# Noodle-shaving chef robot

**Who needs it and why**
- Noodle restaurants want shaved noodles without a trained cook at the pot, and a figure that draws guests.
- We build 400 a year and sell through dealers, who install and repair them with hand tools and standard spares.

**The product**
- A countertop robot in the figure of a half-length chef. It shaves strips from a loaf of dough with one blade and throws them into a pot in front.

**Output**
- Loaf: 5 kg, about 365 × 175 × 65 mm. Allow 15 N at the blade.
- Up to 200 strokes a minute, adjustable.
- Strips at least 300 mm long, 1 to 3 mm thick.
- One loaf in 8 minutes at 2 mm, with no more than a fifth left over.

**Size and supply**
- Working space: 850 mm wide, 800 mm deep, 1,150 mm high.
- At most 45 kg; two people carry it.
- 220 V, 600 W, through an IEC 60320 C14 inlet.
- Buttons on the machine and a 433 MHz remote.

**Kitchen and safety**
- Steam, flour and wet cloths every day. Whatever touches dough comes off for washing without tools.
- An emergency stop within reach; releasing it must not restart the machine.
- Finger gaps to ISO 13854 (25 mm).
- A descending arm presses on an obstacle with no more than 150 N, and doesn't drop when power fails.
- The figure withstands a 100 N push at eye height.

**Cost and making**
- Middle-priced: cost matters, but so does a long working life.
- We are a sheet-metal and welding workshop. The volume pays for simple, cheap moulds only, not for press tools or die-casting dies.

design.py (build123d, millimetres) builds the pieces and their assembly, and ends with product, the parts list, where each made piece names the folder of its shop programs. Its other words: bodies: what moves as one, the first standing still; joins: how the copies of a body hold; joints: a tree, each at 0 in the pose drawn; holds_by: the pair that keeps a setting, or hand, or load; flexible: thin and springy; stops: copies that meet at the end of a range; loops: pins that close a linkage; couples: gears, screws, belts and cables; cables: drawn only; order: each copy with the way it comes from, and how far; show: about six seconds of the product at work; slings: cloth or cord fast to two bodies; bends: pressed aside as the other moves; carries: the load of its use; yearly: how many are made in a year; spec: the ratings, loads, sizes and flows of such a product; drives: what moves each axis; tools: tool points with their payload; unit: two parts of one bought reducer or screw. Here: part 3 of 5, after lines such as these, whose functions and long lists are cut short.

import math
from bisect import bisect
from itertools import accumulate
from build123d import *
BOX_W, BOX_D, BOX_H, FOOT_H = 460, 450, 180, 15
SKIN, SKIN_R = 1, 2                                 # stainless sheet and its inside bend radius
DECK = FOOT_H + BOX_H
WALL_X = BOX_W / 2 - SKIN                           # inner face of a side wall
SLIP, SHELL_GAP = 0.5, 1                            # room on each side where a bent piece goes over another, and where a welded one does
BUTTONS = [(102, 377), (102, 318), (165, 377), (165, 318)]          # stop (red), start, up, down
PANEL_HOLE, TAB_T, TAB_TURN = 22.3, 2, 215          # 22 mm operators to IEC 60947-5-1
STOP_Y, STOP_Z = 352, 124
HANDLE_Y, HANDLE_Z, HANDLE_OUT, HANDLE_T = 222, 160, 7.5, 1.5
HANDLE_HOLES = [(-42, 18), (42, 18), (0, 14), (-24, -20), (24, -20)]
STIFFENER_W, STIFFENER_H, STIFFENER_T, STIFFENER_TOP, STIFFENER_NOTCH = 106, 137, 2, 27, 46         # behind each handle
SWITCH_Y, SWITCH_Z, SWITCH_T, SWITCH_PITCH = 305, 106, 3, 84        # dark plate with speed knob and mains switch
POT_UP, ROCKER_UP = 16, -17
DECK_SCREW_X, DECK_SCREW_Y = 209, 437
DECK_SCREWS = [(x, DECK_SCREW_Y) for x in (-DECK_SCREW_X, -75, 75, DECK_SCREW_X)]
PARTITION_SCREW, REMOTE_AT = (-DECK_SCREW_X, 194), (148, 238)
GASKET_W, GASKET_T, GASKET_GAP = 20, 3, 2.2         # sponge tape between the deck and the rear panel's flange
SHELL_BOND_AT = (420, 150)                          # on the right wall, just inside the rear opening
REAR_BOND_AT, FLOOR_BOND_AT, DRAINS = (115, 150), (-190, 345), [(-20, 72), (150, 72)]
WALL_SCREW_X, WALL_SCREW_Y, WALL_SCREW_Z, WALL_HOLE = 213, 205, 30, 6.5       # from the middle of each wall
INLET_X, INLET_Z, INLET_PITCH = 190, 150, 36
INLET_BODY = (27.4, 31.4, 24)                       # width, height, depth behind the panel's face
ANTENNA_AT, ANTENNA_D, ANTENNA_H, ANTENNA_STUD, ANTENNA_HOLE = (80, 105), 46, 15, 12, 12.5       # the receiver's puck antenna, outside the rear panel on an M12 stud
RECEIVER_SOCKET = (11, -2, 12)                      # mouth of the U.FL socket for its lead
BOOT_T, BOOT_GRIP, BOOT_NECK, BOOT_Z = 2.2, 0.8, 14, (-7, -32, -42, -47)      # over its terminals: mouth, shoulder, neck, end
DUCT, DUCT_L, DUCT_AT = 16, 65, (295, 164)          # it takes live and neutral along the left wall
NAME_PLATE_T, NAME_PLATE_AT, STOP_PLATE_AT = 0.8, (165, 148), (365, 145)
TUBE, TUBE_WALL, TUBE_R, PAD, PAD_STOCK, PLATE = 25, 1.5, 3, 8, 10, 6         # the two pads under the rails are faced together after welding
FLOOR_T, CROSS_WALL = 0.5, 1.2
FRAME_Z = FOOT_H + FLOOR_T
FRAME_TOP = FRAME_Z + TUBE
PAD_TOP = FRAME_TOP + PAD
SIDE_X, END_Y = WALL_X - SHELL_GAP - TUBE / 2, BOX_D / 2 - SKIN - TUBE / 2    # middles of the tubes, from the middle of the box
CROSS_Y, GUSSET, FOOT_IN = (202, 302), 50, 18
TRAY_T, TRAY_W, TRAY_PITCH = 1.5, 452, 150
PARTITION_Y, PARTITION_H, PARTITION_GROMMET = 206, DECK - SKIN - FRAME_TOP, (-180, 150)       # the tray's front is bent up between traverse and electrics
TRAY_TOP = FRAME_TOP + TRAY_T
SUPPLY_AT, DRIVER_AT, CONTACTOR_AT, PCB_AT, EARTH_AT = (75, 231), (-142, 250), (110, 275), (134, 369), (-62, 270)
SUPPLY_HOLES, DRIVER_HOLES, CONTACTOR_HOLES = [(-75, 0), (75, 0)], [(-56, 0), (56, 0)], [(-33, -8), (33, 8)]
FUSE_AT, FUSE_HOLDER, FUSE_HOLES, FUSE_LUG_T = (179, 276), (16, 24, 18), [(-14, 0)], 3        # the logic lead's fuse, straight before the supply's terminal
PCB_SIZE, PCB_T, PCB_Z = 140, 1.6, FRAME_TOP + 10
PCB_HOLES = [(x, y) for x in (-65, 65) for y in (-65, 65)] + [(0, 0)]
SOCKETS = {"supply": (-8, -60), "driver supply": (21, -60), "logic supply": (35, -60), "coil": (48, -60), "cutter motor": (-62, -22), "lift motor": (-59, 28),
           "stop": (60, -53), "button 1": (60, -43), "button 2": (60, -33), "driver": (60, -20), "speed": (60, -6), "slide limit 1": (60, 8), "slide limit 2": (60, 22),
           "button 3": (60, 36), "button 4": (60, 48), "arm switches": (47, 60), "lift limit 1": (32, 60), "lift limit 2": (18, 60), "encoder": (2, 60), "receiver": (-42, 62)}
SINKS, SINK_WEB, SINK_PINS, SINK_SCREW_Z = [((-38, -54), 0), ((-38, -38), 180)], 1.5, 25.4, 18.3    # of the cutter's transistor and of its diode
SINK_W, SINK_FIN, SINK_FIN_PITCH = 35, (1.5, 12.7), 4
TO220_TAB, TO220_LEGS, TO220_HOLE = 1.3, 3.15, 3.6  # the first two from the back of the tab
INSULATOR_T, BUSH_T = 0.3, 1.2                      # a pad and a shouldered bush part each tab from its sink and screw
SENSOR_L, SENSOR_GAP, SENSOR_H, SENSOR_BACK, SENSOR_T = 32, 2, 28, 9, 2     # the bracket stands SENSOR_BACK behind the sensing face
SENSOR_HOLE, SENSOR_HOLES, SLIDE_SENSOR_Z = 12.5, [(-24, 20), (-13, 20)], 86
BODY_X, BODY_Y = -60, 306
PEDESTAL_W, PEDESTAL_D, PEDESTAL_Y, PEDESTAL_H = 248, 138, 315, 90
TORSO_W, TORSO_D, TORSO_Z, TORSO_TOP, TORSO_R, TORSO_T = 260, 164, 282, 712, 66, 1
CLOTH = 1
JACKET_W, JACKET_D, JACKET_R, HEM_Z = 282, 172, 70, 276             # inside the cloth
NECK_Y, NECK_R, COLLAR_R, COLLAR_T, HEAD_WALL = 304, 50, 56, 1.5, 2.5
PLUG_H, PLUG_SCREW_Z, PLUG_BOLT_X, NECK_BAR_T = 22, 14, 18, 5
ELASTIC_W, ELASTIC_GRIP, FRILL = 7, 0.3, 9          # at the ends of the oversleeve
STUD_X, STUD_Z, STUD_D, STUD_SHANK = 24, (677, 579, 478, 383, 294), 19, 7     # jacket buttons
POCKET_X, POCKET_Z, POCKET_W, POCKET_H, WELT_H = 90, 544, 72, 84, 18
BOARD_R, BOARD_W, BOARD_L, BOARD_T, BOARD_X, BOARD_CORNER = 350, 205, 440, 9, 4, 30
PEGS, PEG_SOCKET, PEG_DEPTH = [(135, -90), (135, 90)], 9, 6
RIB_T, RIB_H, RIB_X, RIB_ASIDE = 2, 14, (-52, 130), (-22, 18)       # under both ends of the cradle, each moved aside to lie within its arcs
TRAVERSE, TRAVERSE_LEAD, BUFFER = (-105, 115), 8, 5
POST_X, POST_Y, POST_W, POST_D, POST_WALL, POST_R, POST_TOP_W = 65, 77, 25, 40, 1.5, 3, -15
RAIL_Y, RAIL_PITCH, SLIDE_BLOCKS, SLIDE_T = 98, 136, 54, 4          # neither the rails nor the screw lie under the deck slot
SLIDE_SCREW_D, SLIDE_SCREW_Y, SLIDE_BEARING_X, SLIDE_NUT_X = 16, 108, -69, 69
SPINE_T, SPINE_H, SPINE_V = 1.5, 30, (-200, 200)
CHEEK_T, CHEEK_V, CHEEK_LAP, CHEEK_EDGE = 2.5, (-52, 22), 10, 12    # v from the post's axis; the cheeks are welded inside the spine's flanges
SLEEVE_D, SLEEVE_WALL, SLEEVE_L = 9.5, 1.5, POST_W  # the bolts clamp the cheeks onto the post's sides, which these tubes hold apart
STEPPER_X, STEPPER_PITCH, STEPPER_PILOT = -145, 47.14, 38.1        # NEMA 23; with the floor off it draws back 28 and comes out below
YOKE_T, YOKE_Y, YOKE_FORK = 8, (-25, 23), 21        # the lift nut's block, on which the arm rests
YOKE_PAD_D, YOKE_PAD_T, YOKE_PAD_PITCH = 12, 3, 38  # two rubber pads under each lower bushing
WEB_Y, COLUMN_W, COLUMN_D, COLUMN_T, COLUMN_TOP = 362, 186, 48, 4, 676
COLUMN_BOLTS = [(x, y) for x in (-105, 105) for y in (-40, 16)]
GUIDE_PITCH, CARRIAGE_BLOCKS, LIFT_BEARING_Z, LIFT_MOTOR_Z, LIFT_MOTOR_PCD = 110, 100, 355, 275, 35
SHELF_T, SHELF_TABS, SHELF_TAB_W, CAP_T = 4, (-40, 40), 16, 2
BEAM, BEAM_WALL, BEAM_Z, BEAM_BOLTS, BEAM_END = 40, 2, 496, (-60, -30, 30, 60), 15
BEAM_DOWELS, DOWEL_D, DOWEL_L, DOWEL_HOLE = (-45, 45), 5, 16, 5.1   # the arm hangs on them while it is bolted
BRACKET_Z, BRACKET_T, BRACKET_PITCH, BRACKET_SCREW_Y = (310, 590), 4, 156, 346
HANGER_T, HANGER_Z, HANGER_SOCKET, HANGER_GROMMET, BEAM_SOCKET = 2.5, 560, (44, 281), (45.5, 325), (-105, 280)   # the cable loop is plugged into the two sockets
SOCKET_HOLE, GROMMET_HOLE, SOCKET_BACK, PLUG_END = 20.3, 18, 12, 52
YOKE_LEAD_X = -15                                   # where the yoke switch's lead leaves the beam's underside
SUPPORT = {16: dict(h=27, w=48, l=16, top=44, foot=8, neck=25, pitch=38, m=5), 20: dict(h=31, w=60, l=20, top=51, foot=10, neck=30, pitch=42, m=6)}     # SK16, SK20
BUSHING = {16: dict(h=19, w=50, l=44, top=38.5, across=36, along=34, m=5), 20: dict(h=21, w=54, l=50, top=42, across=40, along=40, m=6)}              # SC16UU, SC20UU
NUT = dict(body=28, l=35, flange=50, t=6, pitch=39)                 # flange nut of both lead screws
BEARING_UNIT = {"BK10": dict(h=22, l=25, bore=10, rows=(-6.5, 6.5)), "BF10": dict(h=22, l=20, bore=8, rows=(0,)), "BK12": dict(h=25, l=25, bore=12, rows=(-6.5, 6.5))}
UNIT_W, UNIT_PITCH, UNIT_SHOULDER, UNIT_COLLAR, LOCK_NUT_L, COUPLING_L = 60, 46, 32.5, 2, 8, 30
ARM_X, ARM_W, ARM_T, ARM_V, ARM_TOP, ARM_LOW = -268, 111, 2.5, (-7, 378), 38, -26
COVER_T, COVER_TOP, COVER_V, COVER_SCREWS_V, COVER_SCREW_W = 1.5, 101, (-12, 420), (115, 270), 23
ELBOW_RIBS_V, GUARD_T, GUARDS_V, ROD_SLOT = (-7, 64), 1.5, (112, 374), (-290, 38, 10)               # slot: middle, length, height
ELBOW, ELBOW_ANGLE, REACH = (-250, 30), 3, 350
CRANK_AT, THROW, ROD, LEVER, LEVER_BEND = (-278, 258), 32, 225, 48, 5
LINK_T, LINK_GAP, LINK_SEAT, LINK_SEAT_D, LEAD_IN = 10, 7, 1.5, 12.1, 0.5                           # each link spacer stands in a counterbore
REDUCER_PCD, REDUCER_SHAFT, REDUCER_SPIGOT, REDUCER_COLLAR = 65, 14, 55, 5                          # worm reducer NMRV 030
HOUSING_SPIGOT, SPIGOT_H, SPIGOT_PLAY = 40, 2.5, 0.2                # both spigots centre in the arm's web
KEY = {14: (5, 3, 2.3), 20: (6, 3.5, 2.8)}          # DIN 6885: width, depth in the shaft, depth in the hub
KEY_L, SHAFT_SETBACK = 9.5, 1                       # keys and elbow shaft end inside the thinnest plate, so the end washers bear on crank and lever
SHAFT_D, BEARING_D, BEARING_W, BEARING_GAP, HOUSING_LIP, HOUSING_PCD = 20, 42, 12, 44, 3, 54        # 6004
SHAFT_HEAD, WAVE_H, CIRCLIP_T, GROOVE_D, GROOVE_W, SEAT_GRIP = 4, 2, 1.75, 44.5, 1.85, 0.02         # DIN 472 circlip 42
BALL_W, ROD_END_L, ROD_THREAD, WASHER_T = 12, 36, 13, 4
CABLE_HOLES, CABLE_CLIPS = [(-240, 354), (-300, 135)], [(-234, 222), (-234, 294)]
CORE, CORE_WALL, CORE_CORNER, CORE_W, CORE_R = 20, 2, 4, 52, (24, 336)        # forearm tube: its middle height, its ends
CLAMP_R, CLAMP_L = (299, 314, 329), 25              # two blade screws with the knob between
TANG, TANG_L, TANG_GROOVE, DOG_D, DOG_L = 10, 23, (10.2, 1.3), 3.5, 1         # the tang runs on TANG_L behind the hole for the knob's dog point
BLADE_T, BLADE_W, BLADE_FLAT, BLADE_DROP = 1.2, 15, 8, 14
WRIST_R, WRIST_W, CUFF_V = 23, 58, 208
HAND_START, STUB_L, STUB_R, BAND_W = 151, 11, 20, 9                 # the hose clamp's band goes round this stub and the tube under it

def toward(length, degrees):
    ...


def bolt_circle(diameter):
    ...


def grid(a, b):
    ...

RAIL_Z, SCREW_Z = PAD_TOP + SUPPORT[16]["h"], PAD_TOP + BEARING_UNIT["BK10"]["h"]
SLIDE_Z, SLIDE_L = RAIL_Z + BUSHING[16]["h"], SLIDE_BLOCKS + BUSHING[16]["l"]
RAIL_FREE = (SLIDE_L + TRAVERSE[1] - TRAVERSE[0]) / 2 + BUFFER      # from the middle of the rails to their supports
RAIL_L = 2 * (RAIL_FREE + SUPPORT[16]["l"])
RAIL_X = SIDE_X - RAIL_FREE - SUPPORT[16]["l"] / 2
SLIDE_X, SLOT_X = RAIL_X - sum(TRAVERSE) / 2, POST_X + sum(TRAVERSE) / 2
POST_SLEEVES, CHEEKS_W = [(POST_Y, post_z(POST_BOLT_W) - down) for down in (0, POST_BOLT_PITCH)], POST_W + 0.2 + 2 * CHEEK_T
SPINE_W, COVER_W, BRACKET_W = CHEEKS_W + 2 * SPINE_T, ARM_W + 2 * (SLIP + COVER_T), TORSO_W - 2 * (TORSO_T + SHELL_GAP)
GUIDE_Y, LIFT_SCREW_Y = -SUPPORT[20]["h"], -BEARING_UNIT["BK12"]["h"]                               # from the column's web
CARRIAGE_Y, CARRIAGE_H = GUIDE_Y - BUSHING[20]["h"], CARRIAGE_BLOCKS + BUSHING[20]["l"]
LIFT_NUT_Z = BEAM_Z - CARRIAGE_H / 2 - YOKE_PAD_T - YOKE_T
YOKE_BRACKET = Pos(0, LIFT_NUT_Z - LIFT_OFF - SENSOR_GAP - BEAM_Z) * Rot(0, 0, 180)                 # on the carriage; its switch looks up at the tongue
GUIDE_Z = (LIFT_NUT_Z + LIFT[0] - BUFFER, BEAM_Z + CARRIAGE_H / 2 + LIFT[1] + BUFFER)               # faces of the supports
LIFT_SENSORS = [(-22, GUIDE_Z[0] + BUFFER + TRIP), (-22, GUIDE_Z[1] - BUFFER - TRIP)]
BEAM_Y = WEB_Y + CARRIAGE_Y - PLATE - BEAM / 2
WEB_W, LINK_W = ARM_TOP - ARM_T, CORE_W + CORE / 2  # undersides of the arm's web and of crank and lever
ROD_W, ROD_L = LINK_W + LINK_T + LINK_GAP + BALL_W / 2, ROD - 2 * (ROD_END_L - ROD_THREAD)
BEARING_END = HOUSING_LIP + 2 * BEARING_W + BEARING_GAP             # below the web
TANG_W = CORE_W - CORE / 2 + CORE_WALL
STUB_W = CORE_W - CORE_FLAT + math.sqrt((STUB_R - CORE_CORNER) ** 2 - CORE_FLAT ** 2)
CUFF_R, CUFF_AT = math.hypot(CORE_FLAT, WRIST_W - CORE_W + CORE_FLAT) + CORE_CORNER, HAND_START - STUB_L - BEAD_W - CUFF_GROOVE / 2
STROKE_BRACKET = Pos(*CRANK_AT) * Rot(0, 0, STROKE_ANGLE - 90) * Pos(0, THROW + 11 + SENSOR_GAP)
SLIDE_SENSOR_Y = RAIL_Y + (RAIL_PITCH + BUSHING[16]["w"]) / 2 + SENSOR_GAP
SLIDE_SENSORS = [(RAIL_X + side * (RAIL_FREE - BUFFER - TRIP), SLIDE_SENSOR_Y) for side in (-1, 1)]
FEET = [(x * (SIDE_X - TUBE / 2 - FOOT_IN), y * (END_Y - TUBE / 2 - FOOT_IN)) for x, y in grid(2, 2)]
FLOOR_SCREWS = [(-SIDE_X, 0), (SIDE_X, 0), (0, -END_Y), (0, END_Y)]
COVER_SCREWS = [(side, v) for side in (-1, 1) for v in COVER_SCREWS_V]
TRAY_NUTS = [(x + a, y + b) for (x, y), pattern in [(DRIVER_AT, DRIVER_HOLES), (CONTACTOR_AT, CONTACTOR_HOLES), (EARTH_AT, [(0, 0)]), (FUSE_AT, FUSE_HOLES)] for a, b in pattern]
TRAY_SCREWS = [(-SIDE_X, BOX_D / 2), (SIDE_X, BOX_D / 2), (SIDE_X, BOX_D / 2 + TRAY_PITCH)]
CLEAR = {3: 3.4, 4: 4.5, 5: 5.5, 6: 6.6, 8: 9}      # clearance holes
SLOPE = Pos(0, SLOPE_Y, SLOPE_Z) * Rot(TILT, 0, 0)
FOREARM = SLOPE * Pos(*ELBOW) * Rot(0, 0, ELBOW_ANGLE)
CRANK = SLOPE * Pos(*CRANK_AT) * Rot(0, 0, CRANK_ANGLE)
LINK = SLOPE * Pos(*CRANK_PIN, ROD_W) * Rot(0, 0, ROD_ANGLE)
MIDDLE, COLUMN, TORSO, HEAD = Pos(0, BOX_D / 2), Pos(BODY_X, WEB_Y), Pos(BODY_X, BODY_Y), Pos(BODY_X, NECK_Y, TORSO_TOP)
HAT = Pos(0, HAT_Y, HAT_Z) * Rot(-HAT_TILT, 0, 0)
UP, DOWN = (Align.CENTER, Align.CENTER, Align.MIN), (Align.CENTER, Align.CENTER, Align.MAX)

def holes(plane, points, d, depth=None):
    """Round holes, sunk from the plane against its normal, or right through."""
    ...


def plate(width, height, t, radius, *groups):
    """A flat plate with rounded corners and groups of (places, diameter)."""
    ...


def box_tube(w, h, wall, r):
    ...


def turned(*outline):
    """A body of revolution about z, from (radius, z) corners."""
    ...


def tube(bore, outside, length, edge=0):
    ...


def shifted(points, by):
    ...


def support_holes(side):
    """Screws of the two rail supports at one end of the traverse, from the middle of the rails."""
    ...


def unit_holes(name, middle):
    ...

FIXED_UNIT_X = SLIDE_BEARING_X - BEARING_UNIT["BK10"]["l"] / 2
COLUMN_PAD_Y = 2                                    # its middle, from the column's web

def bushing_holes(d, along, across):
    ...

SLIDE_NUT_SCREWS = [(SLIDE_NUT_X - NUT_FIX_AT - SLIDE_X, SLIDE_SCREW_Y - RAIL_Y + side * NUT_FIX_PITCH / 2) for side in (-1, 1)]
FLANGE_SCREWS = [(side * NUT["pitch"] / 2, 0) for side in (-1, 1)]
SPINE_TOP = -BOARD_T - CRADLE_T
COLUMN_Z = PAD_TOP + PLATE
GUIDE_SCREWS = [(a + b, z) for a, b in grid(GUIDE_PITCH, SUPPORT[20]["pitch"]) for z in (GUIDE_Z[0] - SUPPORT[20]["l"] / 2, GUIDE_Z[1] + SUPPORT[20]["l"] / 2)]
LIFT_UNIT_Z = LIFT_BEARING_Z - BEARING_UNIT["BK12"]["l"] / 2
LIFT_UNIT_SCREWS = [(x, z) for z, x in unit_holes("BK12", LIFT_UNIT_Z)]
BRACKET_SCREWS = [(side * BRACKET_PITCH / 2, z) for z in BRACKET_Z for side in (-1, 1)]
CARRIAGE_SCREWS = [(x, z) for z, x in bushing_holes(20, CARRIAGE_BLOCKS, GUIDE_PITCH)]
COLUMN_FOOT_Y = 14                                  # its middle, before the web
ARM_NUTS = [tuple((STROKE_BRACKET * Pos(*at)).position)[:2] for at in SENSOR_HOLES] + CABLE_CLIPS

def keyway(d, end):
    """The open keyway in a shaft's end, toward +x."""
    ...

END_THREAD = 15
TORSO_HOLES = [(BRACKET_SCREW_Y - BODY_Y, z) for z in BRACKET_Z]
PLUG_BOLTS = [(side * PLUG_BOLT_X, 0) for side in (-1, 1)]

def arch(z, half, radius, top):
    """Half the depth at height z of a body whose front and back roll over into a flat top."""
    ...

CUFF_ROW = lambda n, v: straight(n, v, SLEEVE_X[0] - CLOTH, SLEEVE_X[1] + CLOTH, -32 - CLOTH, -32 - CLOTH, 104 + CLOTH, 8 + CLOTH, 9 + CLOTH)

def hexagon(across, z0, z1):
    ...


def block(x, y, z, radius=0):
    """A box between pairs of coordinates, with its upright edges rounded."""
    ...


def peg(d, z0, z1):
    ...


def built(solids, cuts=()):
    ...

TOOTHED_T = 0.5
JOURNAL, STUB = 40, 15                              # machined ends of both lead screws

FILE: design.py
def make_stepper():
    corners = grid(STEPPER_PITCH, STEPPER_PITCH)
    reliefs = [block(*(sorted((math.copysign(18.5, v), math.copysign(30, v))) for v in at), (-57, -5)) for at in corners]
    return built([block((-28.2, 28.2), (-28.2, 28.2), (-56, 0), 4), peg(STEPPER_PILOT, 0, 1.6)], [*reliefs, holes(Plane.XY, corners, 5.2), peg(8.1, -40, 2)])


def make_stepper_shaft():
    return peg(8, -39.9, 21)


def make_lift_motor_shaft():
    return peg(10, -29.9, 24)


def make_sensor():
    """M12 x 1 barrel; the sensing face is z = 0."""
    return peg(12, 0, SENSOR_L)


def make_bearing_ring(inner):
    return tube(SHAFT_D, 27, BEARING_W) if inner else tube(27.1, BEARING_D, BEARING_W)


def make_wave_washer():
    return tube(34, BEARING_D - 1, WAVE_H)


def make_circlip():
    lugs = [(17.5, side * 7) for side in (-1, 1)]
    return built([tube(36.5, GROOVE_D, CIRCLIP_T), holes(Plane.XY.offset(CIRCLIP_T), lugs, 6, CIRCLIP_T)], [block((0, GROOVE_D), (-4.5, 4.5), (0, CIRCLIP_T)), holes(Plane.XY, lugs, 2.5)])


def make_lift_motor():
    return built([peg(45, -52, 0), peg(42, -130, -52), peg(38, -148, -130), peg(22, 0, 2)], [peg(10.1, -30, 3), holes(Plane.XY, bolt_circle(LIFT_MOTOR_PCD), 4, 9)])


def make_reducer():
    """z = 0 is the face that bolts to the arm; the worm lies 30 to the side, with the motor toward the elbow."""
    def along_worm(d, y0, y1):
        return holes(Plane.XZ.offset(-y0), [(30, -31.5)], d, y1 - y0)

    return built([block((-40, 57), (-40, 40), (-59, -4), 8), peg(75, -63, 0), peg(REDUCER_SPIGOT, 0, SPIGOT_H), along_worm(40, -50, -38), along_worm(61, -55, -48), along_worm(60, -165, -55),
                  along_worm(54, -180, -165), block((-3, 8), (-178, -168), (-40, -23))],                                      # with the socket for its lead
                 [peg(REDUCER_SHAFT + 0.1, -60, SPIGOT_H), holes(Plane.XY, bolt_circle(REDUCER_PCD), 6, 11)])


REDUCER_END = LINK_W + LINK_T - 0.5 - WEB_W


def make_reducer_shaft():
    return built([peg(REDUCER_SHAFT, -59.9, REDUCER_END), peg(19, SPIGOT_H + 0.1, REDUCER_COLLAR)], [keyway(REDUCER_SHAFT, REDUCER_END), holes(Plane.XY.offset(REDUCER_END), [(0, 0)], 5, END_THREAD)])


def make_key(d):
    width, depth, _ = KEY[d]
    return block((d / 2 - depth, d / 2 - depth + width), (-width / 2, width / 2), (0, KEY_L))


def make_rod_end():
    """The bearing's middle is the origin; the shank points to +x."""
    with BuildPart() as part:
        add([peg(24, -4.5, 4.5), holes(Plane.YZ.offset(ROD_END_L), [(0, 0)], 12.5, ROD_END_L - 10), holes(Plane.YZ.offset(ROD_END_L), [(0, 0)], 15, 5)])
        Sphere(8, mode=Mode.SUBTRACT)
        add(holes(Plane.YZ.offset(ROD_END_L), [(0, 0)], 8, 17), mode=Mode.SUBTRACT)
    return part.part


def make_ball():
    with BuildPart() as part:
        Sphere(7.96)
        Box(20, 20, BALL_W, mode=Mode.INTERSECT)
        Hole(4)
    return part.part

def make_knob():
    with BuildPart() as part:
        with BuildSketch(Plane.XY.offset(6)):
            Circle(11.5)
            with PolarLocations(14.5, 6):
                Circle(4.5, mode=Mode.SUBTRACT)
        extrude(amount=8)
        add([peg(11, 0, 6), peg(5, -CLAMP_L, 0), peg(DOG_D, -CLAMP_L - DOG_L, 0)])
    return part.part


def make_hose_clamp():
    screw = (STUB_R + 4.5, BAND_W / 2)
    return built([tube(2 * STUB_R, 2 * STUB_R + 1.4, BAND_W), block((-9, 9), (STUB_R + 0.2, STUB_R + 8), (0, BAND_W), 2), Plane.YZ * Pos(*screw) * hexagon(7, -14, -8)],
                 [Plane.YZ * Pos(*screw) * block((-0.6, 0.6), (-5, 5), (-15, -12.5))])


def make_jacket_button():
    """z = 0 lies on the flap; the shank of thread goes through it."""
    r = STUD_D / 2
    return built([turned((0, 0), (r - 1, 0), (r, 1.2), (r, 3), (r - 1, 4), (7, 4), (6, 2.8), (0, 2.8)), peg(STUD_SHANK, -CLOTH, 0)], [holes(Plane.XY, grid(3.6, 3.6), 1.6)])


def make_arm_elastic():
    _, (x1, _, high), (x0, _, _), (_, _, low), _, radii = CUFF_ROW(0, CUFF_V)
    with BuildPart() as part:
        with BuildSketch(Plane.XZ.offset(-CUFF_V)), Locations(((x0 + x1) / 2, (low + high) / 2)):
            add(box_tube(x1 - x0 + 4 * CLOTH, high - low + 4 * CLOTH, CLOTH + ELASTIC_GRIP, radii[0] + 2 * CLOTH))
        extrude(amount=-ELASTIC_W)
    return part.part


def make_wrist_elastic():
    """It is sewn into the cuff while stretched, and so gathers it."""
    return tube(2 * (CUFF_R - ELASTIC_GRIP), 2 * (CUFF_R + CLOTH), ELASTIC_W)


def make_handle_plate():
    """The wall is z = 0, y points up, and the bail turns about x."""
    with BuildPart() as part:
        with BuildSketch():
            with Locations((0, -7)):
                RectangleRounded(86, 44, 5)
            with Locations(*HANDLE_HOLES[:3]):
                Circle(7)
        extrude(amount=HANDLE_T)
        add([holes(Plane.YZ.offset(33), [(0, HANDLE_OUT)], 12, 66), block((-33, 33), (-3, 6), (0, HANDLE_OUT)), block((-43, 43), (3, 6), (0, HANDLE_OUT + 10), 1)])
        with BuildSketch(Plane.XZ.offset(-6)), Locations((-21, HANDLE_OUT + 2), (21, HANDLE_OUT + 2)):      # a pressed rib on each knuckle
            SlotOverall(24, 5)
        extrude(amount=-1.2)
        add([holes(Plane.YZ, [(0, HANDLE_OUT)], 6.3), holes(Plane.XY, HANDLE_HOLES, CLEAR[4]), block((-1, 1), (-7, 7), (HANDLE_T, HANDLE_OUT + 10))], mode=Mode.SUBTRACT)
    return part.part


BAIL_DROP = 60


def make_handle_bail():
    with BuildPart() as part:
        with BuildLine(Plane.XY.offset(HANDLE_OUT)) as loop:
            FilletPolyline((8, 0), (39, 0), (39, -BAIL_DROP), (-39, -BAIL_DROP), (-39, 0), (-8, 0), radius=5.8)
        with BuildSketch(Plane.YZ.offset(8)), Locations((0, HANDLE_OUT)):
            Circle(3)
        sweep(path=loop.line)
    return part.part


def make_handle_grip():
    return built([holes(Plane.YZ.offset(32), [(-BAIL_DROP, HANDLE_OUT)], 2 * HANDLE_OUT, 64)], [holes(Plane.YZ, [(-BAIL_DROP, HANDLE_OUT)], 6)])


def make_button_head():
    return turned((0, -18), (11, -18), (11, 0), (14.5, 0), (14.5, 8), (13, 11), (11.5, 11), (11.5, 6), (0, 6))


def make_button_cap():
    return turned((0, 6), (11.3, 6), (11.3, 11.5), (10, 12.3), (0, 12.5))


def make_legend_tab():
    return built([peg(32, 0, TAB_T), block((0, 31), (-12, 12), (0, TAB_T), 4), block((17, 31), (-12, 12), (0, 5), 4)],
                 [peg(PANEL_HOLE, -1, 9), block((19, 29), (-10, 10), (4, 6), 2)])     # with the window for its label


def make_contact_block():
    """z = 0 bears on the inside of the panel."""
    return built([peg(30, -8, 0), block((-15, 15), (-18, 18), (-44, -8), 2)], [peg(22, -20, 1)])


def make_stop_head():
    return turned((0, -18), (11, -18), (11, 0), (14.5, 0), (14.5, 9), (12, 11), (12, 23), (0, 23))


def make_mushroom():
    return turned((0, 23), (18, 23), (20, 25), (20, 31), (18, 35), (13, 37), (12, 36), (0, 36.5))


def make_rocker():
    with BuildPart() as part:
        add([block((-9.5, 9.5), (-6.35, 6.35), (-11, 0)), block((-10.5, 10.5), (-7.5, 7.5), (0, 2)), *[block((x - 0.4, x + 0.4), (-2.4, 2.4), (-17.1, -11)) for x in (-3.5, 3.5)]])
        with BuildSketch(Plane.XZ):
            Polygon((-8.3, 2), (8.3, 2), (8.3, 3.1), (-8.3, 5.1), align=None)
        extrude(amount=5, both=True)
    return part.part


def make_rocker_cap():
    return built([block((-17, 17), (-14, 14), (0, 2), 6), block((-12.5, 12.5), (-9.5, 9.5), (2, 6.5), 3)], [block((-10.3, 10.3), (-7.3, 7.3), (0, 5.7))])


def make_duct():
    with BuildPart() as part:
        with BuildSketch():
            add(box_tube(DUCT, DUCT, 1, 1.5))
        extrude(amount=DUCT_L)
    return part.part


def make_pot():
    return built([peg(17, -9, 0), peg(7, 0, 7), peg(6, 7, 16), block((-7, 7), (-14, 0), (-4, -2))])


def make_pot_knob():
    return built([turned((0, 0), (9, 0), (9, 3), (7.5, 4), (7, 13), (6, 14), (0, 14))], [peg(6, 0, 9.5)])


def make_inlet():
    wide, high, deep = INLET_BODY
    return built([block((-wide / 2, wide / 2), (-high / 2, high / 2), (-deep, 0), 1), block((-22, 22), (-17, 17), (0, 3), 5)],
                 [block((-12, 12), (-3, 13), (-14, 3), 2), holes(Plane.XY, [(-INLET_PITCH / 2, 0), (INLET_PITCH / 2, 0)], CLEAR[3])])


def make_inlet_boot():
    """It is stretched by 5% over the inlet's body and its push-on terminals; the leads leave by the neck."""
    mouth, shoulder, neck, end = BOOT_Z
    with BuildPart() as part:
        for grown, mode in ((BOOT_T, Mode.ADD), (0, Mode.SUBTRACT)):
            with BuildSketch(Plane.XY.offset(mouth), Plane.XY.offset(shoulder)):
                RectangleRounded(*(size + 2 * (grown - BOOT_GRIP) for size in INLET_BODY[:2]), 1 + grown)
            with BuildSketch(Plane.XY.offset(neck), Plane.XY.offset(end)):
                RectangleRounded(BOOT_NECK + 2 * grown, BOOT_NECK + 2 * grown, 5 + grown)
            loft(ruled=True, mode=mode)
    return part.part


def make_deck_gasket():
    """As it comes off the roll; the deck's screws pierce it and squeeze it by 27%."""
    return plate(2 * (WALL_X - SLIP), GASKET_W, GASKET_T, 0.5, (shifted(DECK_SCREWS, (0, -DECK_SCREW_Y)), 5))


def make_fuse_holder():
    wide, long, high = FUSE_HOLDER
    return built([block((-wide / 2, wide / 2), (-long / 2, long / 2), (0, high), 2), block((FUSE_HOLES[0][0] - 5, 0), (-5, 5), (0, FUSE_LUG_T), 2)],
                 [holes(Plane.XY, FUSE_HOLES, CLEAR[4]), *[Pos(0, 0, high) * jaws for jaws in fuse_blades(0.7)]])


def fuse_blades(thick):
    return [block((x - 1.4, x + 1.4), (-thick / 2, thick / 2), (-7.5, 0)) for x in (-4, 4)]


def make_blade_fuse():
    return built([block((-5.5, 5.5), (-1.9, 1.9), (0, 8.8)), *fuse_blades(0.8)])      # mini blade, ISO 8820-3


def make_ring_lug(d):
    return built([peg(d + 4, 0, 0.8), block((0, 12), (-2, 2), (0, 0.8)), block((9, 18), (-2, 2), (0, 4))], [peg(d + 0.3, -1, 2)])


def make_arm_socket():
    """z = 0 bears on the plate; the nut's thread and the solder cups point to -z, the plug's thread to +z."""
    return built([peg(15, -SOCKET_BACK, -9), peg(20, -9, 0), hexagon(24, 0, 3), peg(20, 3, 14)])


def make_loop_plug():
    return built([peg(25, 4, 19), peg(21, 19, 40), hexagon(19, 40, 48), turned((0, 48), (9, 48), (7, PLUG_END), (0, PLUG_END))], [peg(20, 3, 14)])


def make_grommet():
    """Its groove takes a plate from z = 0 to 2.5."""
    hole, bore, rim = GROMMET_HOLE / 2, 6, 10.5
    return turned((bore, -2), (hole, -2), (rim, 0), (hole, 0), (hole, 2.5), (rim, 2.5), (hole, 4.5), (bore, 4.5))


CLIP_T, CLIP_REACH = 1, 10


def make_cable_clip():
    """The cable runs along y, CLIP_REACH from the screw."""
    loop = Plane.XZ.offset(5).location * Pos(CLIP_REACH, 4.25)
    return built([block((-5, CLIP_REACH), (-5, 5), (0, CLIP_T)), holes(Plane(loop), [(0, 0)], 8.4, 10)], [holes(Plane(loop), [(0, 0)], 6.5), peg(CLEAR[4], -1, 2)])


REMOTE_KEYS = [(-22 + 10 * k, 3) for k in range(4)]


def make_remote():
    with BuildPart() as part:
        add(block((-42.5, 42.5), (-20, 20), (0, 15), 7))
        fillet(part.edges().group_by(Axis.Z)[-1], 3)
        with BuildSketch(Plane.XY.offset(6)):       # the seam between its two shells
            add(box_tube(86, 41, 1, 7.5))
        extrude(amount=0.6, mode=Mode.SUBTRACT)
    return part.part


def make_remote_key():
    return block((-2.6, 2.6), (-6, 6), (0, 1.2), 2.5)


def make_supply():
    """It stands on its edge; fan and terminals look to the rear."""
    return built([block((-112.5, 112.5), (-20.5, 20.5), (0, 124))],
                 [block((95, 113), (6, 21), (4, 120)), holes(Plane.XZ.offset(-19.5), [(-60, 62)], 56, 1), holes(Plane.XY.offset(6), SUPPLY_HOLES, 4, 6)])


def make_driver():
    return built([block((-59, 59), (-37.5, 37.5), (0, 3)), block((-51, 51), (-37.5, 27), (0, 34)), block((-44, 44), (27, 37.5), (0, 22))], [holes(Plane.XY, DRIVER_HOLES, CLEAR[4])])


def make_contactor():
    return built([block((-half, half), (-22.5, 22.5), (0, high)) for half, high in ((38, 4), (27, 58), (14, 80))], [holes(Plane.XY, CONTACTOR_HOLES, CLEAR[4])])


def make_heat_sink():
    with BuildPart() as part:
        with BuildSketch():
            Rectangle(SINK_W, SINK_WEB)
            with GridLocations(SINK_PINS, 0, 2, 1), GridLocations(SINK_FIN_PITCH, 0, 3, 1):
                Rectangle(*SINK_FIN)
        extrude(amount=38)
        add(holes(Plane.XZ, [(0, SINK_SCREW_Z)], 3.2), mode=Mode.SUBTRACT)
    return part.part


def make_to220(count):
    """The back of the tab is y = 0."""
    legs = [block((x - 0.7, x + 0.7), (-TO220_LEGS - 0.3, 0.3 - TO220_LEGS), (0, 6)) for x in (-2.54, 2.54, 0)[:count]]       # down to their shoulders
    return built([block((-5, 5), (-TO220_TAB, 0), (5.5, 21)), block((-5, 5), (-4.4, 0), (5.5, 14.5)), *legs], [holes(Plane.XZ, [(0, SINK_SCREW_Z)], TO220_HOLE)])


def make_insulating_pad():
    """About the screw; z = 0 lies on the sink."""
    return built([block((-6.5, 6.5), (-14, 5), (0, INSULATOR_T))], [peg(TO220_HOLE, -1, 1)])


def make_insulating_bush():
    """z = 0 lies on the tab; the sleeve runs through it into the pad."""
    return built([peg(6, 0, BUSH_T), peg(TO220_HOLE - 0.05, -TO220_TAB - 0.2, 0)], [peg(3, -3, 3)])


def make_receiver():
    x, y, z = RECEIVER_SOCKET
    return built([block((-15, 15), (-0.6, 0.6), (2, 16)), block((-5, 5), (-1.2, 1.2), (0, 3)), holes(Plane.XZ.offset(-y), [(x, z)], 2, -y)])


def make_antenna():
    """z = 0 bears on the outside of the panel; the lead leaves through the stud."""
    with BuildPart() as part:
        Cylinder(ANTENNA_D / 2, ANTENNA_H, align=UP)
        fillet(part.edges().sort_by(Axis.Z)[-1], 6)
        add(peg(12, -ANTENNA_STUD, 0))
    return part.part


# ======== Where each copy lies
def spots(frame, points, z=0, turn=Rot()):
    return [frame * Pos(x, y, z) * turn for x, y in points]


def raised(frames, z, turn=Rot()):
    return [frame * Pos(0, 0, z) * turn for frame in frames]


def sensor_nuts(sensor, wall, thickness):
    return [sensor * Pos(0, 0, wall) * FLIP, sensor * Pos(0, 0, wall + thickness)]


def jacket_front(x, z):
    """The place on the jacket's front, with z pointing out of the cloth."""
    lean = math.degrees(math.asin(max(z - TORSO_TOP + JACKET_R, 0) / (JACKET_R + CLOTH)))
    return TORSO * Pos(x, -arch(z, JACKET_D / 2 + CLOTH, JACKET_R + CLOTH, TORSO_TOP + CLOTH), z) * Rot(90 - lean, 0, 0)


ROOM, FLIP, QUARTER = Pos(), Rot(180, 0, 0), Rot(0, 0, 90)
FRONT, SIDEWAYS = Plane.XZ.location, Plane.YZ.location
REAR, LEFT_WALL = Pos(0, BOX_D) * Rot(0, 0, 180) * FRONT, Pos(BOX_W / 2, 0) * SIDEWAYS
RIGHT_WALL = Pos(-BOX_W / 2, 0) * Rot(0, 0, 180) * SIDEWAYS
WEB, RAILS, SLIDE, TUBES = COLUMN * FRONT, Pos(RAIL_X, RAIL_Y), Pos(SLIDE_X, RAIL_Y), Pos(0, 0, FRAME_Z + TUBE / 2)
SCREW_LINE, SUPPLY, BACKWARD = Pos(0, SLIDE_SCREW_Y), Pos(*SUPPLY_AT, TRAY_TOP), Rot(-90, 0, 0)
CARRIAGE = WEB * Pos(0, BEAM_Z, -CARRIAGE_Y)
SLIDE_SCREW = SCREW_LINE * Pos(SLIDE_BEARING_X + UNIT_COLLAR, 0, SCREW_Z) * SIDEWAYS
LIFT_SCREW = COLUMN * Pos(0, LIFT_SCREW_Y, LIFT_BEARING_Z + UNIT_COLLAR)
SLIDE_NUT, LIFT_NUT = SCREW_LINE * Pos(SLIDE_NUT_X, 0, SCREW_Z) * Rot(0, 0, 180) * SIDEWAYS * Rot(0, 0, 180), COLUMN * Pos(0, LIFT_SCREW_Y, LIFT_NUT_Z)
STEPPER, LIFT_MOTOR = SCREW_LINE * Pos(STEPPER_X, 0, SCREW_Z) * SIDEWAYS, COLUMN * Pos(0, LIFT_SCREW_Y, LIFT_MOTOR_Z)
FIXED_END = -2 * UNIT_COLLAR - BEARING_UNIT["BK10"]["l"]                              # the far side of a fixed bearing, along its screw
REDUCER, HOUSING = SLOPE * Pos(*CRANK_AT, WEB_W), SLOPE * Pos(*ELBOW, WEB_W)
LINK_PINS = [CRANK * Pos(THROW, 0), FOREARM * Pos(*toward(-LEVER, LEVER_BEND))]
ROD_ENDS = [LINK, LINK * Pos(ROD, 0) * Rot(0, 0, 180)]
BEARINGS = [WEB_W - BEARING_END, WEB_W - HOUSING_LIP - BEARING_W]
HANDLES = [LEFT_WALL * Pos(HANDLE_Y, HANDLE_Z), RIGHT_WALL * Pos(-HANDLE_Y, HANDLE_Z)]
SWITCHES, STOP, INLET = LEFT_WALL * Pos(SWITCH_Y, SWITCH_Z), LEFT_WALL * Pos(STOP_Y, STOP_Z), REAR * Pos(-INLET_X, INLET_Z)
DECK_BUTTONS, REMOTE, PCB = spots(ROOM, BUTTONS, DECK), Pos(*REMOTE_AT, DECK), Pos(*PCB_AT, PCB_Z)
RECEIVER, ANTENNA = PCB * Pos(*SOCKETS["receiver"], PCB_T), REAR * Pos(-ANTENNA_AT[0], ANTENNA_AT[1])
HEAT_SINKS = [PCB * Pos(*at, PCB_T) * Rot(0, 0, turn) for at, turn in SINKS]
SINK_FACES = [at * Pos(0, -SINK_WEB / 2, SINK_SCREW_Z) * FRONT for at in HEAT_SINKS]
SENSOR_BRACKETS = [SLOPE * STROKE_BRACKET * Pos(0, 0, ARM_TOP), CARRIAGE * YOKE_BRACKET * Pos(0, 0, PLATE)]
TRAY_SENSORS, (STROKE_SENSOR, YOKE_SENSOR) = spots(ROOM, SLIDE_SENSORS, SLIDE_SENSOR_Z, BACKWARD), raised(SENSOR_BRACKETS, SENSOR_H, BACKWARD)
COLUMN_SENSORS = spots(COLUMN * SIDEWAYS, LIFT_SENSORS, (GUIDE_PITCH + BUSHING[20]["w"]) / 2 + SENSOR_GAP)
COLUMN_SENSOR_BACK = COLUMN_W / 2 - COLUMN_T - (GUIDE_PITCH + BUSHING[20]["w"]) / 2 - SENSOR_GAP
SIDES, RAIL_SIDES = (-1, 1), (-RAIL_PITCH / 2, RAIL_PITCH / 2)
GUIDE_SIDES = (-GUIDE_PITCH / 2, GUIDE_PITCH / 2)
BLADE_SCREWS_W = TANG_W + BLADE_T + CLAMP_L
EARTH, FUSE = Pos(*EARTH_AT, TRAY_TOP), Pos(*FUSE_AT, TRAY_TOP)
BONDS = [*[wall * Pos(-along, z, -SKIN) * FLIP for wall, (along, z) in ((RIGHT_WALL, SHELL_BOND_AT), (REAR, REAR_BOND_AT))], Pos(*FLOOR_BOND_AT, FRAME_Z) * Rot(0, 0, 90)]       # inside shell, rear panel and floor
ARM_SOCKETS = [(Pos(*HANGER_SOCKET, HANGER_Z) * QUARTER, HANGER_T), (Pos(*BEAM_SOCKET, BEAM_Z - BEAM / 2), BEAM_WALL)]                                      # with the plate's thickness
ACROSS_ARM = lambda v, w, t: SLOPE * Pos(ARM_X, v + t, w) * FRONT
LUG_T = 0.8

PLACES = {
    # Frame
    "End tube": [MIDDLE * TUBES * Rot(0, 0, a) * Pos(0, -END_Y) for a in (0, 180)],
    "Side tube": [MIDDLE * TUBES * Rot(0, 0, a) * Pos(0, -SIDE_X) for a in (90, 270)],
    "Cross tube": spots(TUBES, [(0, y) for y in CROSS_Y]),
    "Gusset": [MIDDLE * Pos(x * (SIDE_X - TUBE / 2), y * (END_Y - TUBE / 2), FRAME_Z) * Rot(0, 0, 90 * k) for k, (x, y) in enumerate([(-1, -1), (1, -1), (1, 1), (-1, 1)])],
    "Drive pad": raised([SCREW_LINE], FRAME_TOP), "End pad": [Pos(SIDE_X, RAIL_Y, FRAME_TOP)],
    "Column pad": spots(COLUMN, [(x, COLUMN_PAD_Y) for x, _ in COLUMN_BOLTS[::2]], FRAME_TOP), "Stepper plate": [STEPPER],
    "Bottom cover": raised([MIDDLE], FOOT_H), "Foot": spots(MIDDLE, FEET, FOOT_H), "Floor screw": spots(MIDDLE, FLOOR_SCREWS, FOOT_H, FLIP),
    # Traverse
    "Rail": [RAILS * Pos(-RAIL_L / 2, y, RAIL_Z) * SIDEWAYS for y in RAIL_SIDES],
    "Rail support": spots(RAILS, [(s * (RAIL_FREE + SUPPORT[16]["l"] / 2), y) for y in RAIL_SIDES for s in SIDES], PAD_TOP),
    "Rail support screw": spots(RAILS, support_holes(-1) + support_holes(1), PAD_TOP + SUPPORT[16]["foot"]),
    "Rail buffer": spots(RAILS, [(x, y) for y in RAIL_SIDES for x in (-RAIL_FREE, RAIL_FREE - BUFFER)], RAIL_Z, SIDEWAYS),
    "Rail bushing": spots(SLIDE, [(s * SLIDE_BLOCKS / 2, y) for y in RAIL_SIDES for s in SIDES], RAIL_Z),
    "Slide lead screw": [SLIDE_SCREW], "Slide nut": [SLIDE_NUT], "Slide nut block": [SLIDE_NUT],
    "Slide flange screw": spots(SLIDE_NUT, FLANGE_SCREWS, -NUT["t"], FLIP),
    "Slide bearing unit": spots(SCREW_LINE, [(FIXED_UNIT_X, 0)], PAD_TOP), "Slide bearing": spots(SCREW_LINE, [(FIXED_UNIT_X, 0)], SCREW_Z, SIDEWAYS),
    "Tail bearing unit": spots(SCREW_LINE, [(SIDE_X, 0)], PAD_TOP), "Tail bearing": spots(SCREW_LINE, [(SIDE_X, 0)], SCREW_Z, SIDEWAYS),
    "Slide unit screw": spots(SCREW_LINE, unit_holes("BK10", FIXED_UNIT_X) + unit_holes("BF10", SIDE_X), PAD_TOP + UNIT_SHOULDER),
    "Slide lock nut": raised([SLIDE_SCREW], FIXED_END, FLIP), "Slide coupling": raised([SLIDE_SCREW], -JOURNAL - 1, FLIP),
    "Stepper": [STEPPER], "Stepper shaft": [STEPPER], "Stepper screw": spots(STEPPER, grid(STEPPER_PITCH, STEPPER_PITCH), -5, FLIP),
    "Slide plate": raised([SLIDE], SLIDE_Z), "Slide screw": spots(SLIDE, bushing_holes(16, SLIDE_BLOCKS, RAIL_PITCH) + SLIDE_NUT_SCREWS, SLIDE_Z + SLIDE_T),
    "Post": [Pos(POST_X, POST_Y, SLIDE_Z)], "Spine": [SLOPE * Pos(POST_X, 0)], "Cradle": raised([SLOPE], SPINE_TOP), "Dough board": [SLOPE],
    "Cradle rib": [SLOPE * Pos(x, v, SPINE_TOP) * FRONT for x, v in zip(RIB_ASIDE, (SPINE_V[0], SPINE_V[1] + RIB_T))],
    "Post sleeve": spots(SIDEWAYS, POST_SLEEVES, POST_X - SLEEVE_L / 2),
    "Spine cheek": [SLOPE * Pos(POST_X + x, 0) * SIDEWAYS for x in (-CHEEKS_W / 2, CHEEKS_W / 2 - CHEEK_T)],
    "Post bolt": spots(SIDEWAYS, POST_SLEEVES, POST_X + CHEEKS_W / 2),
    "Post nut": spots(SIDEWAYS, POST_SLEEVES, POST_X - CHEEKS_W / 2, FLIP),
    "Peg screw": spots(SLOPE, PEGS, -BOARD_T), "Peg nut": spots(SLOPE, PEGS, SPINE_TOP, FLIP),
    # Electrics
    "Tray": [Pos(0, 0, FRAME_TOP)], "Tray screw": spots(ROOM, TRAY_SCREWS, TRAY_TOP), "Tray nut": spots(ROOM, TRAY_NUTS, FRAME_TOP, FLIP),
    "Power supply": [SUPPLY], "Supply screw": spots(Pos(*SUPPLY_AT), SUPPLY_HOLES, FRAME_TOP, FLIP),
    "Stepper driver": [Pos(*DRIVER_AT, TRAY_TOP)], "Driver screw": spots(Pos(*DRIVER_AT), DRIVER_HOLES, TRAY_TOP + 3),
    "Contactor": [Pos(*CONTACTOR_AT, TRAY_TOP)], "Contactor screw": spots(Pos(*CONTACTOR_AT), CONTACTOR_HOLES, TRAY_TOP + 4),
    "Standoff": spots(PCB, PCB_HOLES, FRAME_TOP - PCB_Z), "Control board": [PCB], "Board screw": spots(PCB, PCB_HOLES, PCB_T),
    "Radio receiver": [RECEIVER], "Antenna": [ANTENNA], "Antenna nut": raised([ANTENNA], -SKIN, FLIP),
    "Earth lug": [EARTH], "Earth washer": raised([EARTH], LUG_T), "Earth screw": raised([EARTH], LUG_T + TOOTHED_T),
    "Fuse holder": [FUSE], "Fuse holder screw": spots(FUSE, FUSE_HOLES, FUSE_LUG_T), "Logic fuse": raised([FUSE], FUSE_HOLDER[2]),
    "Heat sink": HEAT_SINKS, "Cutter transistor": spots(HEAT_SINKS[0], [(0, -SINK_WEB / 2 - INSULATOR_T)]), "Cutter diode": spots(HEAT_SINKS[1], [(0, -SINK_WEB / 2 - INSULATOR_T)]),
    "Insulating pad": SINK_FACES, "Insulating bush": raised(SINK_FACES, INSULATOR_T + TO220_TAB),
    "Sink screw": raised(SINK_FACES, INSULATOR_T + TO220_TAB + BUSH_T), "Sink nut": raised(SINK_FACES, -SINK_WEB, FLIP),
    "Sensor bracket": SENSOR_BRACKETS, "Sensor bracket screw": [at for bracket in SENSOR_BRACKETS for at in spots(bracket, SENSOR_HOLES, SENSOR_T)],
    "Proximity switch": [*TRAY_SENSORS, STROKE_SENSOR, *COLUMN_SENSORS, YOKE_SENSOR],
    "Sensor nut": [*[at for s in TRAY_SENSORS for at in sensor_nuts(s, PARTITION_Y - SLIDE_SENSOR_Y, TRAY_T)], *sensor_nuts(STROKE_SENSOR, SENSOR_BACK, SENSOR_T),
                   *[at for s in COLUMN_SENSORS for at in sensor_nuts(s, COLUMN_SENSOR_BACK, COLUMN_T)], *sensor_nuts(YOKE_SENSOR, SENSOR_BACK, SENSOR_T)],
    # Lift
    "Column foot": [COLUMN * Pos(0, -COLUMN_FOOT_Y, PAD_TOP)], "Column bolt": spots(COLUMN, COLUMN_BOLTS, COLUMN_Z), "Column": [COLUMN],
    "Column brace": spots(WEB, [(0, COLUMN_Z)], COLUMN_D - COLUMN_T),
    "Column cap": [COLUMN * Pos(0, COLUMN_T - COLUMN_D / 2, COLUMN_TOP)], "Motor shelf": raised([COLUMN], LIFT_MOTOR_Z), "Cable hanger": raised([ROOM], HANGER_Z),
    "Column nut": spots(WEB, LIFT_UNIT_SCREWS + GUIDE_SCREWS, -COLUMN_T, FLIP), "Bracket nut": spots(WEB, BRACKET_SCREWS),
    "Arm socket": [at * FLIP for at, _ in ARM_SOCKETS], "Socket nut": [at * Pos(0, 0, t) for at, t in ARM_SOCKETS], "Loop plug": [at * FLIP for at, _ in ARM_SOCKETS],
    "Grommet": [Pos(*HANGER_GROMMET, HANGER_Z), Pos(CABLE_HOLES[0][0], BEAM_Y, BEAM_Z + BEAM / 2 - ARM_T), *spots(SLOPE, CABLE_HOLES, WEB_W),
                *spots(FRONT, [PARTITION_GROMMET], -PARTITION_Y - TRAY_T), Pos(YOKE_LEAD_X, BEAM_Y, BEAM_Z - BEAM / 2 + ARM_T) * FLIP],
    "Lift motor": [LIFT_MOTOR], "Lift motor shaft": [LIFT_MOTOR], "Lift motor screw": spots(LIFT_MOTOR, bolt_circle(LIFT_MOTOR_PCD), SHELF_T),
    "Lift lead screw": [LIFT_SCREW], "Lift nut": [LIFT_NUT], "Lift nut block": [LIFT_NUT],
    "Lift flange screw": spots(LIFT_NUT, FLANGE_SCREWS, -NUT["t"], FLIP),
    "Yoke pad": spots(COLUMN, [(x + s * YOKE_PAD_PITCH / 2, GUIDE_Y) for x in GUIDE_SIDES for s in SIDES], LIFT_NUT_Z + YOKE_T),
    "Lift bearing unit": spots(WEB, [(0, LIFT_UNIT_Z)], 0, QUARTER), "Lift bearing": [COLUMN * Pos(0, LIFT_SCREW_Y, LIFT_UNIT_Z)], "Lift unit screw": spots(WEB, LIFT_UNIT_SCREWS, UNIT_SHOULDER),
    "Lift lock nut": raised([LIFT_SCREW], FIXED_END, FLIP), "Lift coupling": raised([LIFT_SCREW], -JOURNAL - 1, FLIP),

    "Guide shaft": spots(COLUMN, [(x, GUIDE_Y) for x in GUIDE_SIDES], GUIDE_Z[0] - SUPPORT[20]["l"]),
    "Guide support": spots(WEB, [(x, z + s * SUPPORT[20]["l"] / 2) for x in GUIDE_SIDES for z, s in zip(GUIDE_Z, SIDES)], 0, QUARTER),
    "Guide support screw": spots(WEB, GUIDE_SCREWS, SUPPORT[20]["foot"]),
    "Guide buffer": [COLUMN * Pos(x, GUIDE_Y, z) for x in GUIDE_SIDES for z in (GUIDE_Z[0], GUIDE_Z[1] - BUFFER)],
    "Guide bushing": spots(WEB, [(x, BEAM_Z + s * CARRIAGE_BLOCKS / 2) for x in GUIDE_SIDES for s in SIDES], -GUIDE_Y, QUARTER),
    "Carriage": [CARRIAGE], "Carriage screw": spots(CARRIAGE, CARRIAGE_SCREWS, PLATE), "Beam dowel": spots(CARRIAGE, [(x, 0) for x in BEAM_DOWELS]),
    # Box
    "Shell": [ROOM], "Pedestal half": [Pos(BODY_X, PEDESTAL_Y, DECK) * Rot(0, 0, a) for a in (90, 270)], "Rear panel": [ROOM], "Splash sheet": raised([ROOM], DECK),
    "Wall screw": spots(FRONT, [(s * WALL_SCREW_X, WALL_SCREW_Z) for s in SIDES]) + [wall * Pos(s * (BOX_D / 2 + y), WALL_SCREW_Z) for wall, s in ((LEFT_WALL, 1), (RIGHT_WALL, -1)) for y in (0, WALL_SCREW_Y)],
    "Rear screw": spots(REAR, [(s * WALL_SCREW_X, WALL_SCREW_Z) for s in SIDES]), "Deck screw": spots(ROOM, [*DECK_SCREWS, PARTITION_SCREW], DECK),
    "Clinch nut": spots(ROOM, DECK_SCREWS, DECK - 2 * SKIN - GASKET_GAP, FLIP), "Partition nut": spots(ROOM, [PARTITION_SCREW], DECK - SKIN - TRAY_T, FLIP),
    "Deck gasket": [Pos(0, DECK_SCREW_Y, DECK - SKIN - GASKET_GAP)],
    "Bond screw": [at * Pos(0, 0, -t) * FLIP for at, t in zip(BONDS, (SKIN, SKIN, FLOOR_T))], "Bond lug": BONDS, "Bond washer": raised(BONDS, LUG_T), "Bond nut": raised(BONDS, LUG_T + TOOTHED_T),
    "Handle plate": HANDLES, "Handle bail": HANDLES, "Handle grip": HANDLES, "Handle stiffener": [h * Pos(0, STIFFENER_TOP, -SKIN) * Rot(90, 0, 0) for h in HANDLES],
    "Handle screw": [at for h in HANDLES for at in spots(h, HANDLE_HOLES, HANDLE_T)], "Handle nut": [at for h in HANDLES for at in spots(h, HANDLE_HOLES, -SKIN - STIFFENER_T, FLIP)],
    "Legend tab": raised(DECK_BUTTONS, 0, Rot(0, 0, TAB_TURN)), "Contact block": raised(DECK_BUTTONS[1:], -SKIN),
    "Red button": raised(DECK_BUTTONS[:1], TAB_T), "Red cap": raised(DECK_BUTTONS[:1], TAB_T), "Green button": raised(DECK_BUTTONS[1:], TAB_T), "Green cap": raised(DECK_BUTTONS[1:], TAB_T),
    "Stop button": [STOP], "Mushroom": [STOP], "Stop contact block": raised([STOP, DECK_BUTTONS[0]], -SKIN), "Stop plate": spots(LEFT_WALL, [STOP_PLATE_AT]),
    "Switch plate": [SWITCHES], "Switch plate screw": spots(SWITCHES, [(0, s * SWITCH_PITCH / 2) for s in SIDES], SWITCH_T),
    "Switch plate nut": spots(SWITCHES, [(0, s * SWITCH_PITCH / 2) for s in SIDES], -SKIN, FLIP), "Mains switch": spots(SWITCHES, [(0, ROCKER_UP)], SWITCH_T, QUARTER),
    "Speed potentiometer": spots(SWITCHES, [(0, POT_UP)]), "Potentiometer nut": spots(SWITCHES, [(0, POT_UP)], SWITCH_T), "Speed knob": spots(SWITCHES, [(0, POT_UP)], SWITCH_T + 4),
    "Rocker cap": spots(SWITCHES, [(0, ROCKER_UP)], SWITCH_T, QUARTER), "Mains duct": [Pos(WALL_X - DUCT / 2, *DUCT_AT) * BACKWARD],
    "Mains inlet": [INLET], "Inlet boot": [INLET], "Inlet screw": spots(INLET, [(s * INLET_PITCH / 2, 0) for s in SIDES], 3), "Inlet nut": spots(INLET, [(s * INLET_PITCH / 2, 0) for s in SIDES], -SKIN, FLIP),
    "Name plate": spots(FRONT, [NAME_PLATE_AT]), "Remote": [REMOTE], "Remote key": spots(REMOTE, REMOTE_KEYS, 15),
    # Arm
    "Shoulder beam": [Pos(0, BEAM_Y, BEAM_Z)], "Beam bolt": spots(CARRIAGE, [(x, 0) for x in BEAM_BOLTS], PLATE + BEAM_WALL), "Arm channel": [SLOPE], "Arm cover": [SLOPE],
    "Cover screw": [SLOPE * Pos(ARM_X + s * COVER_W / 2, v, COVER_SCREW_W) * Rot(0, 90 * s, 0) for s, v in COVER_SCREWS],
    "Arm nut": [SLOPE * Pos(ARM_X + s * (ARM_W / 2 - ARM_T), v, COVER_SCREW_W) * Rot(0, -90 * s, 0) for s, v in COVER_SCREWS] + spots(SLOPE, ARM_NUTS, WEB_W, FLIP),
    "Elbow rib": [ACROSS_ARM(v, WEB_W, ARM_T) for v in ELBOW_RIBS_V], "Front guard": [ACROSS_ARM(GUARDS_V[0], ARM_TOP, GUARD_T)], "Rear guard": [ACROSS_ARM(GUARDS_V[1], ARM_TOP, GUARD_T)],
    "Cable clip": spots(SLOPE, CABLE_CLIPS, ARM_TOP), "Clip screw": spots(SLOPE, CABLE_CLIPS, ARM_TOP + CLIP_T),
    "Cutter motor": [REDUCER], "Cutter motor shaft": raised([CRANK], WEB_W), "Reducer screw": spots(REDUCER, bolt_circle(REDUCER_PCD), ARM_T),
    "Crank spacer": raised([CRANK], WEB_W + REDUCER_COLLAR), "Crank key": raised([CRANK], LINK_W), "Crank": raised([CRANK], LINK_W),
    "Elbow housing": [HOUSING], "Housing screw": spots(HOUSING, bolt_circle(HOUSING_PCD), ARM_T), "Elbow shaft": raised([FOREARM], BEARINGS[0] - SHAFT_HEAD),
    "Bearing outer ring": [SLOPE * Pos(*ELBOW, w) for w in BEARINGS], "Bearing inner ring": [FOREARM * Pos(0, 0, w) for w in BEARINGS],
    "Wave washer": raised([HOUSING], -BEARING_END - WAVE_H), "Circlip": raised([HOUSING], -BEARING_END - WAVE_H - CIRCLIP_T),
    "Inner spacer": raised([FOREARM], BEARINGS[0] + BEARING_W), "Lever spacer": raised([FOREARM], WEB_W - HOUSING_LIP),
    "Lever key": raised([FOREARM], LINK_W), "Lever": raised([FOREARM], LINK_W), "Forearm tube": raised([FOREARM], CORE_W),
    "End washer": raised([CRANK, FOREARM], LINK_W + LINK_T), "End screw": raised([CRANK, FOREARM], LINK_W + LINK_T + WASHER_T),
    "Link spacer": raised(LINK_PINS, LINK_W + LINK_T - LINK_SEAT), "Rod end ball": raised(LINK_PINS, ROD_W), "Link bolt": raised(LINK_PINS, ROD_W + BALL_W / 2),
    "Rod": [LINK * Pos(ROD_END_L - ROD_THREAD, 0) * SIDEWAYS], "Rod end": ROD_ENDS, "Rod nut": [end * Pos(ROD_END_L, 0) * SIDEWAYS for end in ROD_ENDS],
    "Hand": [FOREARM], "Hose clamp": [FOREARM * Pos(HAND_START - (STUB_L + BAND_W) / 2, 0, STUB_W) * SIDEWAYS], "Blade": [FOREARM * Pos(REACH, 0, TANG_W - BLADE_DROP)],
    "Blade screw": spots(FOREARM, [(r, 0) for r in CLAMP_R[::2]], BLADE_SCREWS_W), "Blade nut": spots(FOREARM, [(r, 0) for r in CLAMP_R[::2]], LINK_W),
    "Blade knob": spots(FOREARM, [(CLAMP_R[1], 0)], BLADE_SCREWS_W), "Clamp bar": spots(FOREARM, [(CLAMP_R[1], 0)], CORE_W),
    # Figure
    "Torso bracket": [COLUMN * Pos(0, 0, z) for z in BRACKET_Z], "Torso bracket screw": spots(WEB, BRACKET_SCREWS, -COLUMN_T - BRACKET_T, FLIP),
    "Torso wrap": [TORSO], "Torso left side": [TORSO * Pos(TORSO_W / 2 - TORSO_T, 0) * SIDEWAYS], "Torso right side": [TORSO * Pos(-TORSO_W / 2, 0) * SIDEWAYS],
    "Torso screw": [TORSO * Pos(s * TORSO_W / 2, y, z) * Rot(0, 90 * s, 0) for s in SIDES for y, z in TORSO_HOLES],
    "Torso nut": [TORSO * Pos(s * (BRACKET_W / 2 - BRACKET_T), y, z) * Rot(0, -90 * s, 0) for s in SIDES for y, z in TORSO_HOLES],
    "Neck bar": raised([TORSO], TORSO_TOP - TORSO_T - NECK_BAR_T), "Neck plug": [HEAD], "Plug bolt": spots(HEAD, PLUG_BOLTS, PLUG_H), "Plug nut": spots(HEAD, PLUG_BOLTS, -TORSO_T - NECK_BAR_T, FLIP),
    "Head": [HEAD], "Neck screw": [HEAD * Pos(s * NECK_R, 0, PLUG_SCREW_Z) * Rot(0, 90 * s, 0) for s in SIDES], "Hat": [HEAD * HAT],
    "Jacket": [TORSO], "Collar": [Pos(BODY_X, NECK_Y)], "Left sleeve": [TORSO], "Right sleeve": [SLOPE], "Oversleeve": [SLOPE],
    "Pocket": [jacket_front(POCKET_X, POCKET_Z)], "Pocket welt": raised([jacket_front(POCKET_X, POCKET_Z + (POCKET_H - WELT_H) / 2)], CLOTH),
    "Jacket flap": [TORSO], "Arm elastic": [SLOPE], "Wrist elastic": [FOREARM * Pos(CUFF_AT - ELASTIC_W / 2, 0, WRIST_W) * SIDEWAYS],
    "Jacket button": raised([jacket_front(s * STUD_X, z) for z in STUD_Z for s in SIDES], CLOTH)}

# Screws that go into tapped holes on the arm, the carriage and the slide are set with threadlocker, which isn't drawn
SCREWS = {name: size for size, names in {
    ("ISO7045", 3, 8): ["Board screw", "Inlet screw", "Sink screw"], ("ISO7045", 4, 6): ["Supply screw", "Clip screw"],
    ("ISO7045", 4, 8): ["Sensor bracket screw", "Driver screw", "Earth screw", "Fuse holder screw"], ("ISO7045", 4, 10): ["Switch plate screw", "Contactor screw"], ("ISO7045", 4, 12): ["Handle screw"],
    ("ISO7045", 5, 8): ["Deck screw", "Bond screw"], ("ISO7380", 4, 6): ["Cover screw"], ("ISO7380", 5, 10): ["Housing screw", "Torso screw"], ("ISO7380", 5, 12): ["Torso bracket screw"], ("ISO4762", 5, 10): ["Stepper screw"],
    ("ISO7380", 8, 30): ["Link bolt"], ("ISO4762", 4, 10): ["Lift motor screw"], ("ISO4762", 5, 12): ["Slide screw", "Peg screw"], ("ISO4762", 5, 14): ["Rail support screw", "Lift flange screw"],
    ("ISO4762", 5, 16): ["Slide flange screw"], ("ISO4762", 5, 35): ["Plug bolt"], ("ISO4762", 6, 10): ["Beam bolt"], ("ISO4762", 6, 12): ["Reducer screw"],
    ("ISO4762", 6, 16): ["Carriage screw"], ("ISO4762", 6, 22): ["Guide support screw"], ("ISO4762", 6, 40): ["Slide unit screw", "Post bolt"], ("ISO4762", 6, 45): ["Lift unit screw"],
    ("ISO4762", 8, 16): ["Column bolt"], ("ISO10642", 5, 16): ["End screw"], ("ISO4026", 5, CLAMP_L): ["Blade screw"],
    ("TAPPING", 4.2, 9.5): ["Floor screw", "Tray screw"], ("TAPPING", 4.2, 16): ["Neck screw"], ("TAPPING", 4.8, 13): ["Wall screw", "Rear screw"]}.items() for name in names}
NUTS = {name: size for size, names in {
    (3, "ISO4032"): ["Inlet nut", "Sink nut"], (4, "ISO4032"): ["Switch plate nut"], (5, "ISO4032"): ["Bond nut", "Blade nut"], (8, "ISO4032"): ["Rod nut"],
    (4, "ISO10511"): ["Handle nut"], (5, "ISO10511"): ["Peg nut", "Plug nut"], (6, "ISO10511"): ["Post nut", "Column nut"]}.items() for name in names}
A2_FASTENERS = ["Blade screw", "Blade nut", "Peg screw", "Peg nut", "Post bolt", "Post nut", "Handle screw", "Deck screw", "Bond screw", "Wall screw", "Rear screw", "Switch plate screw"]     # wet, or near the dough
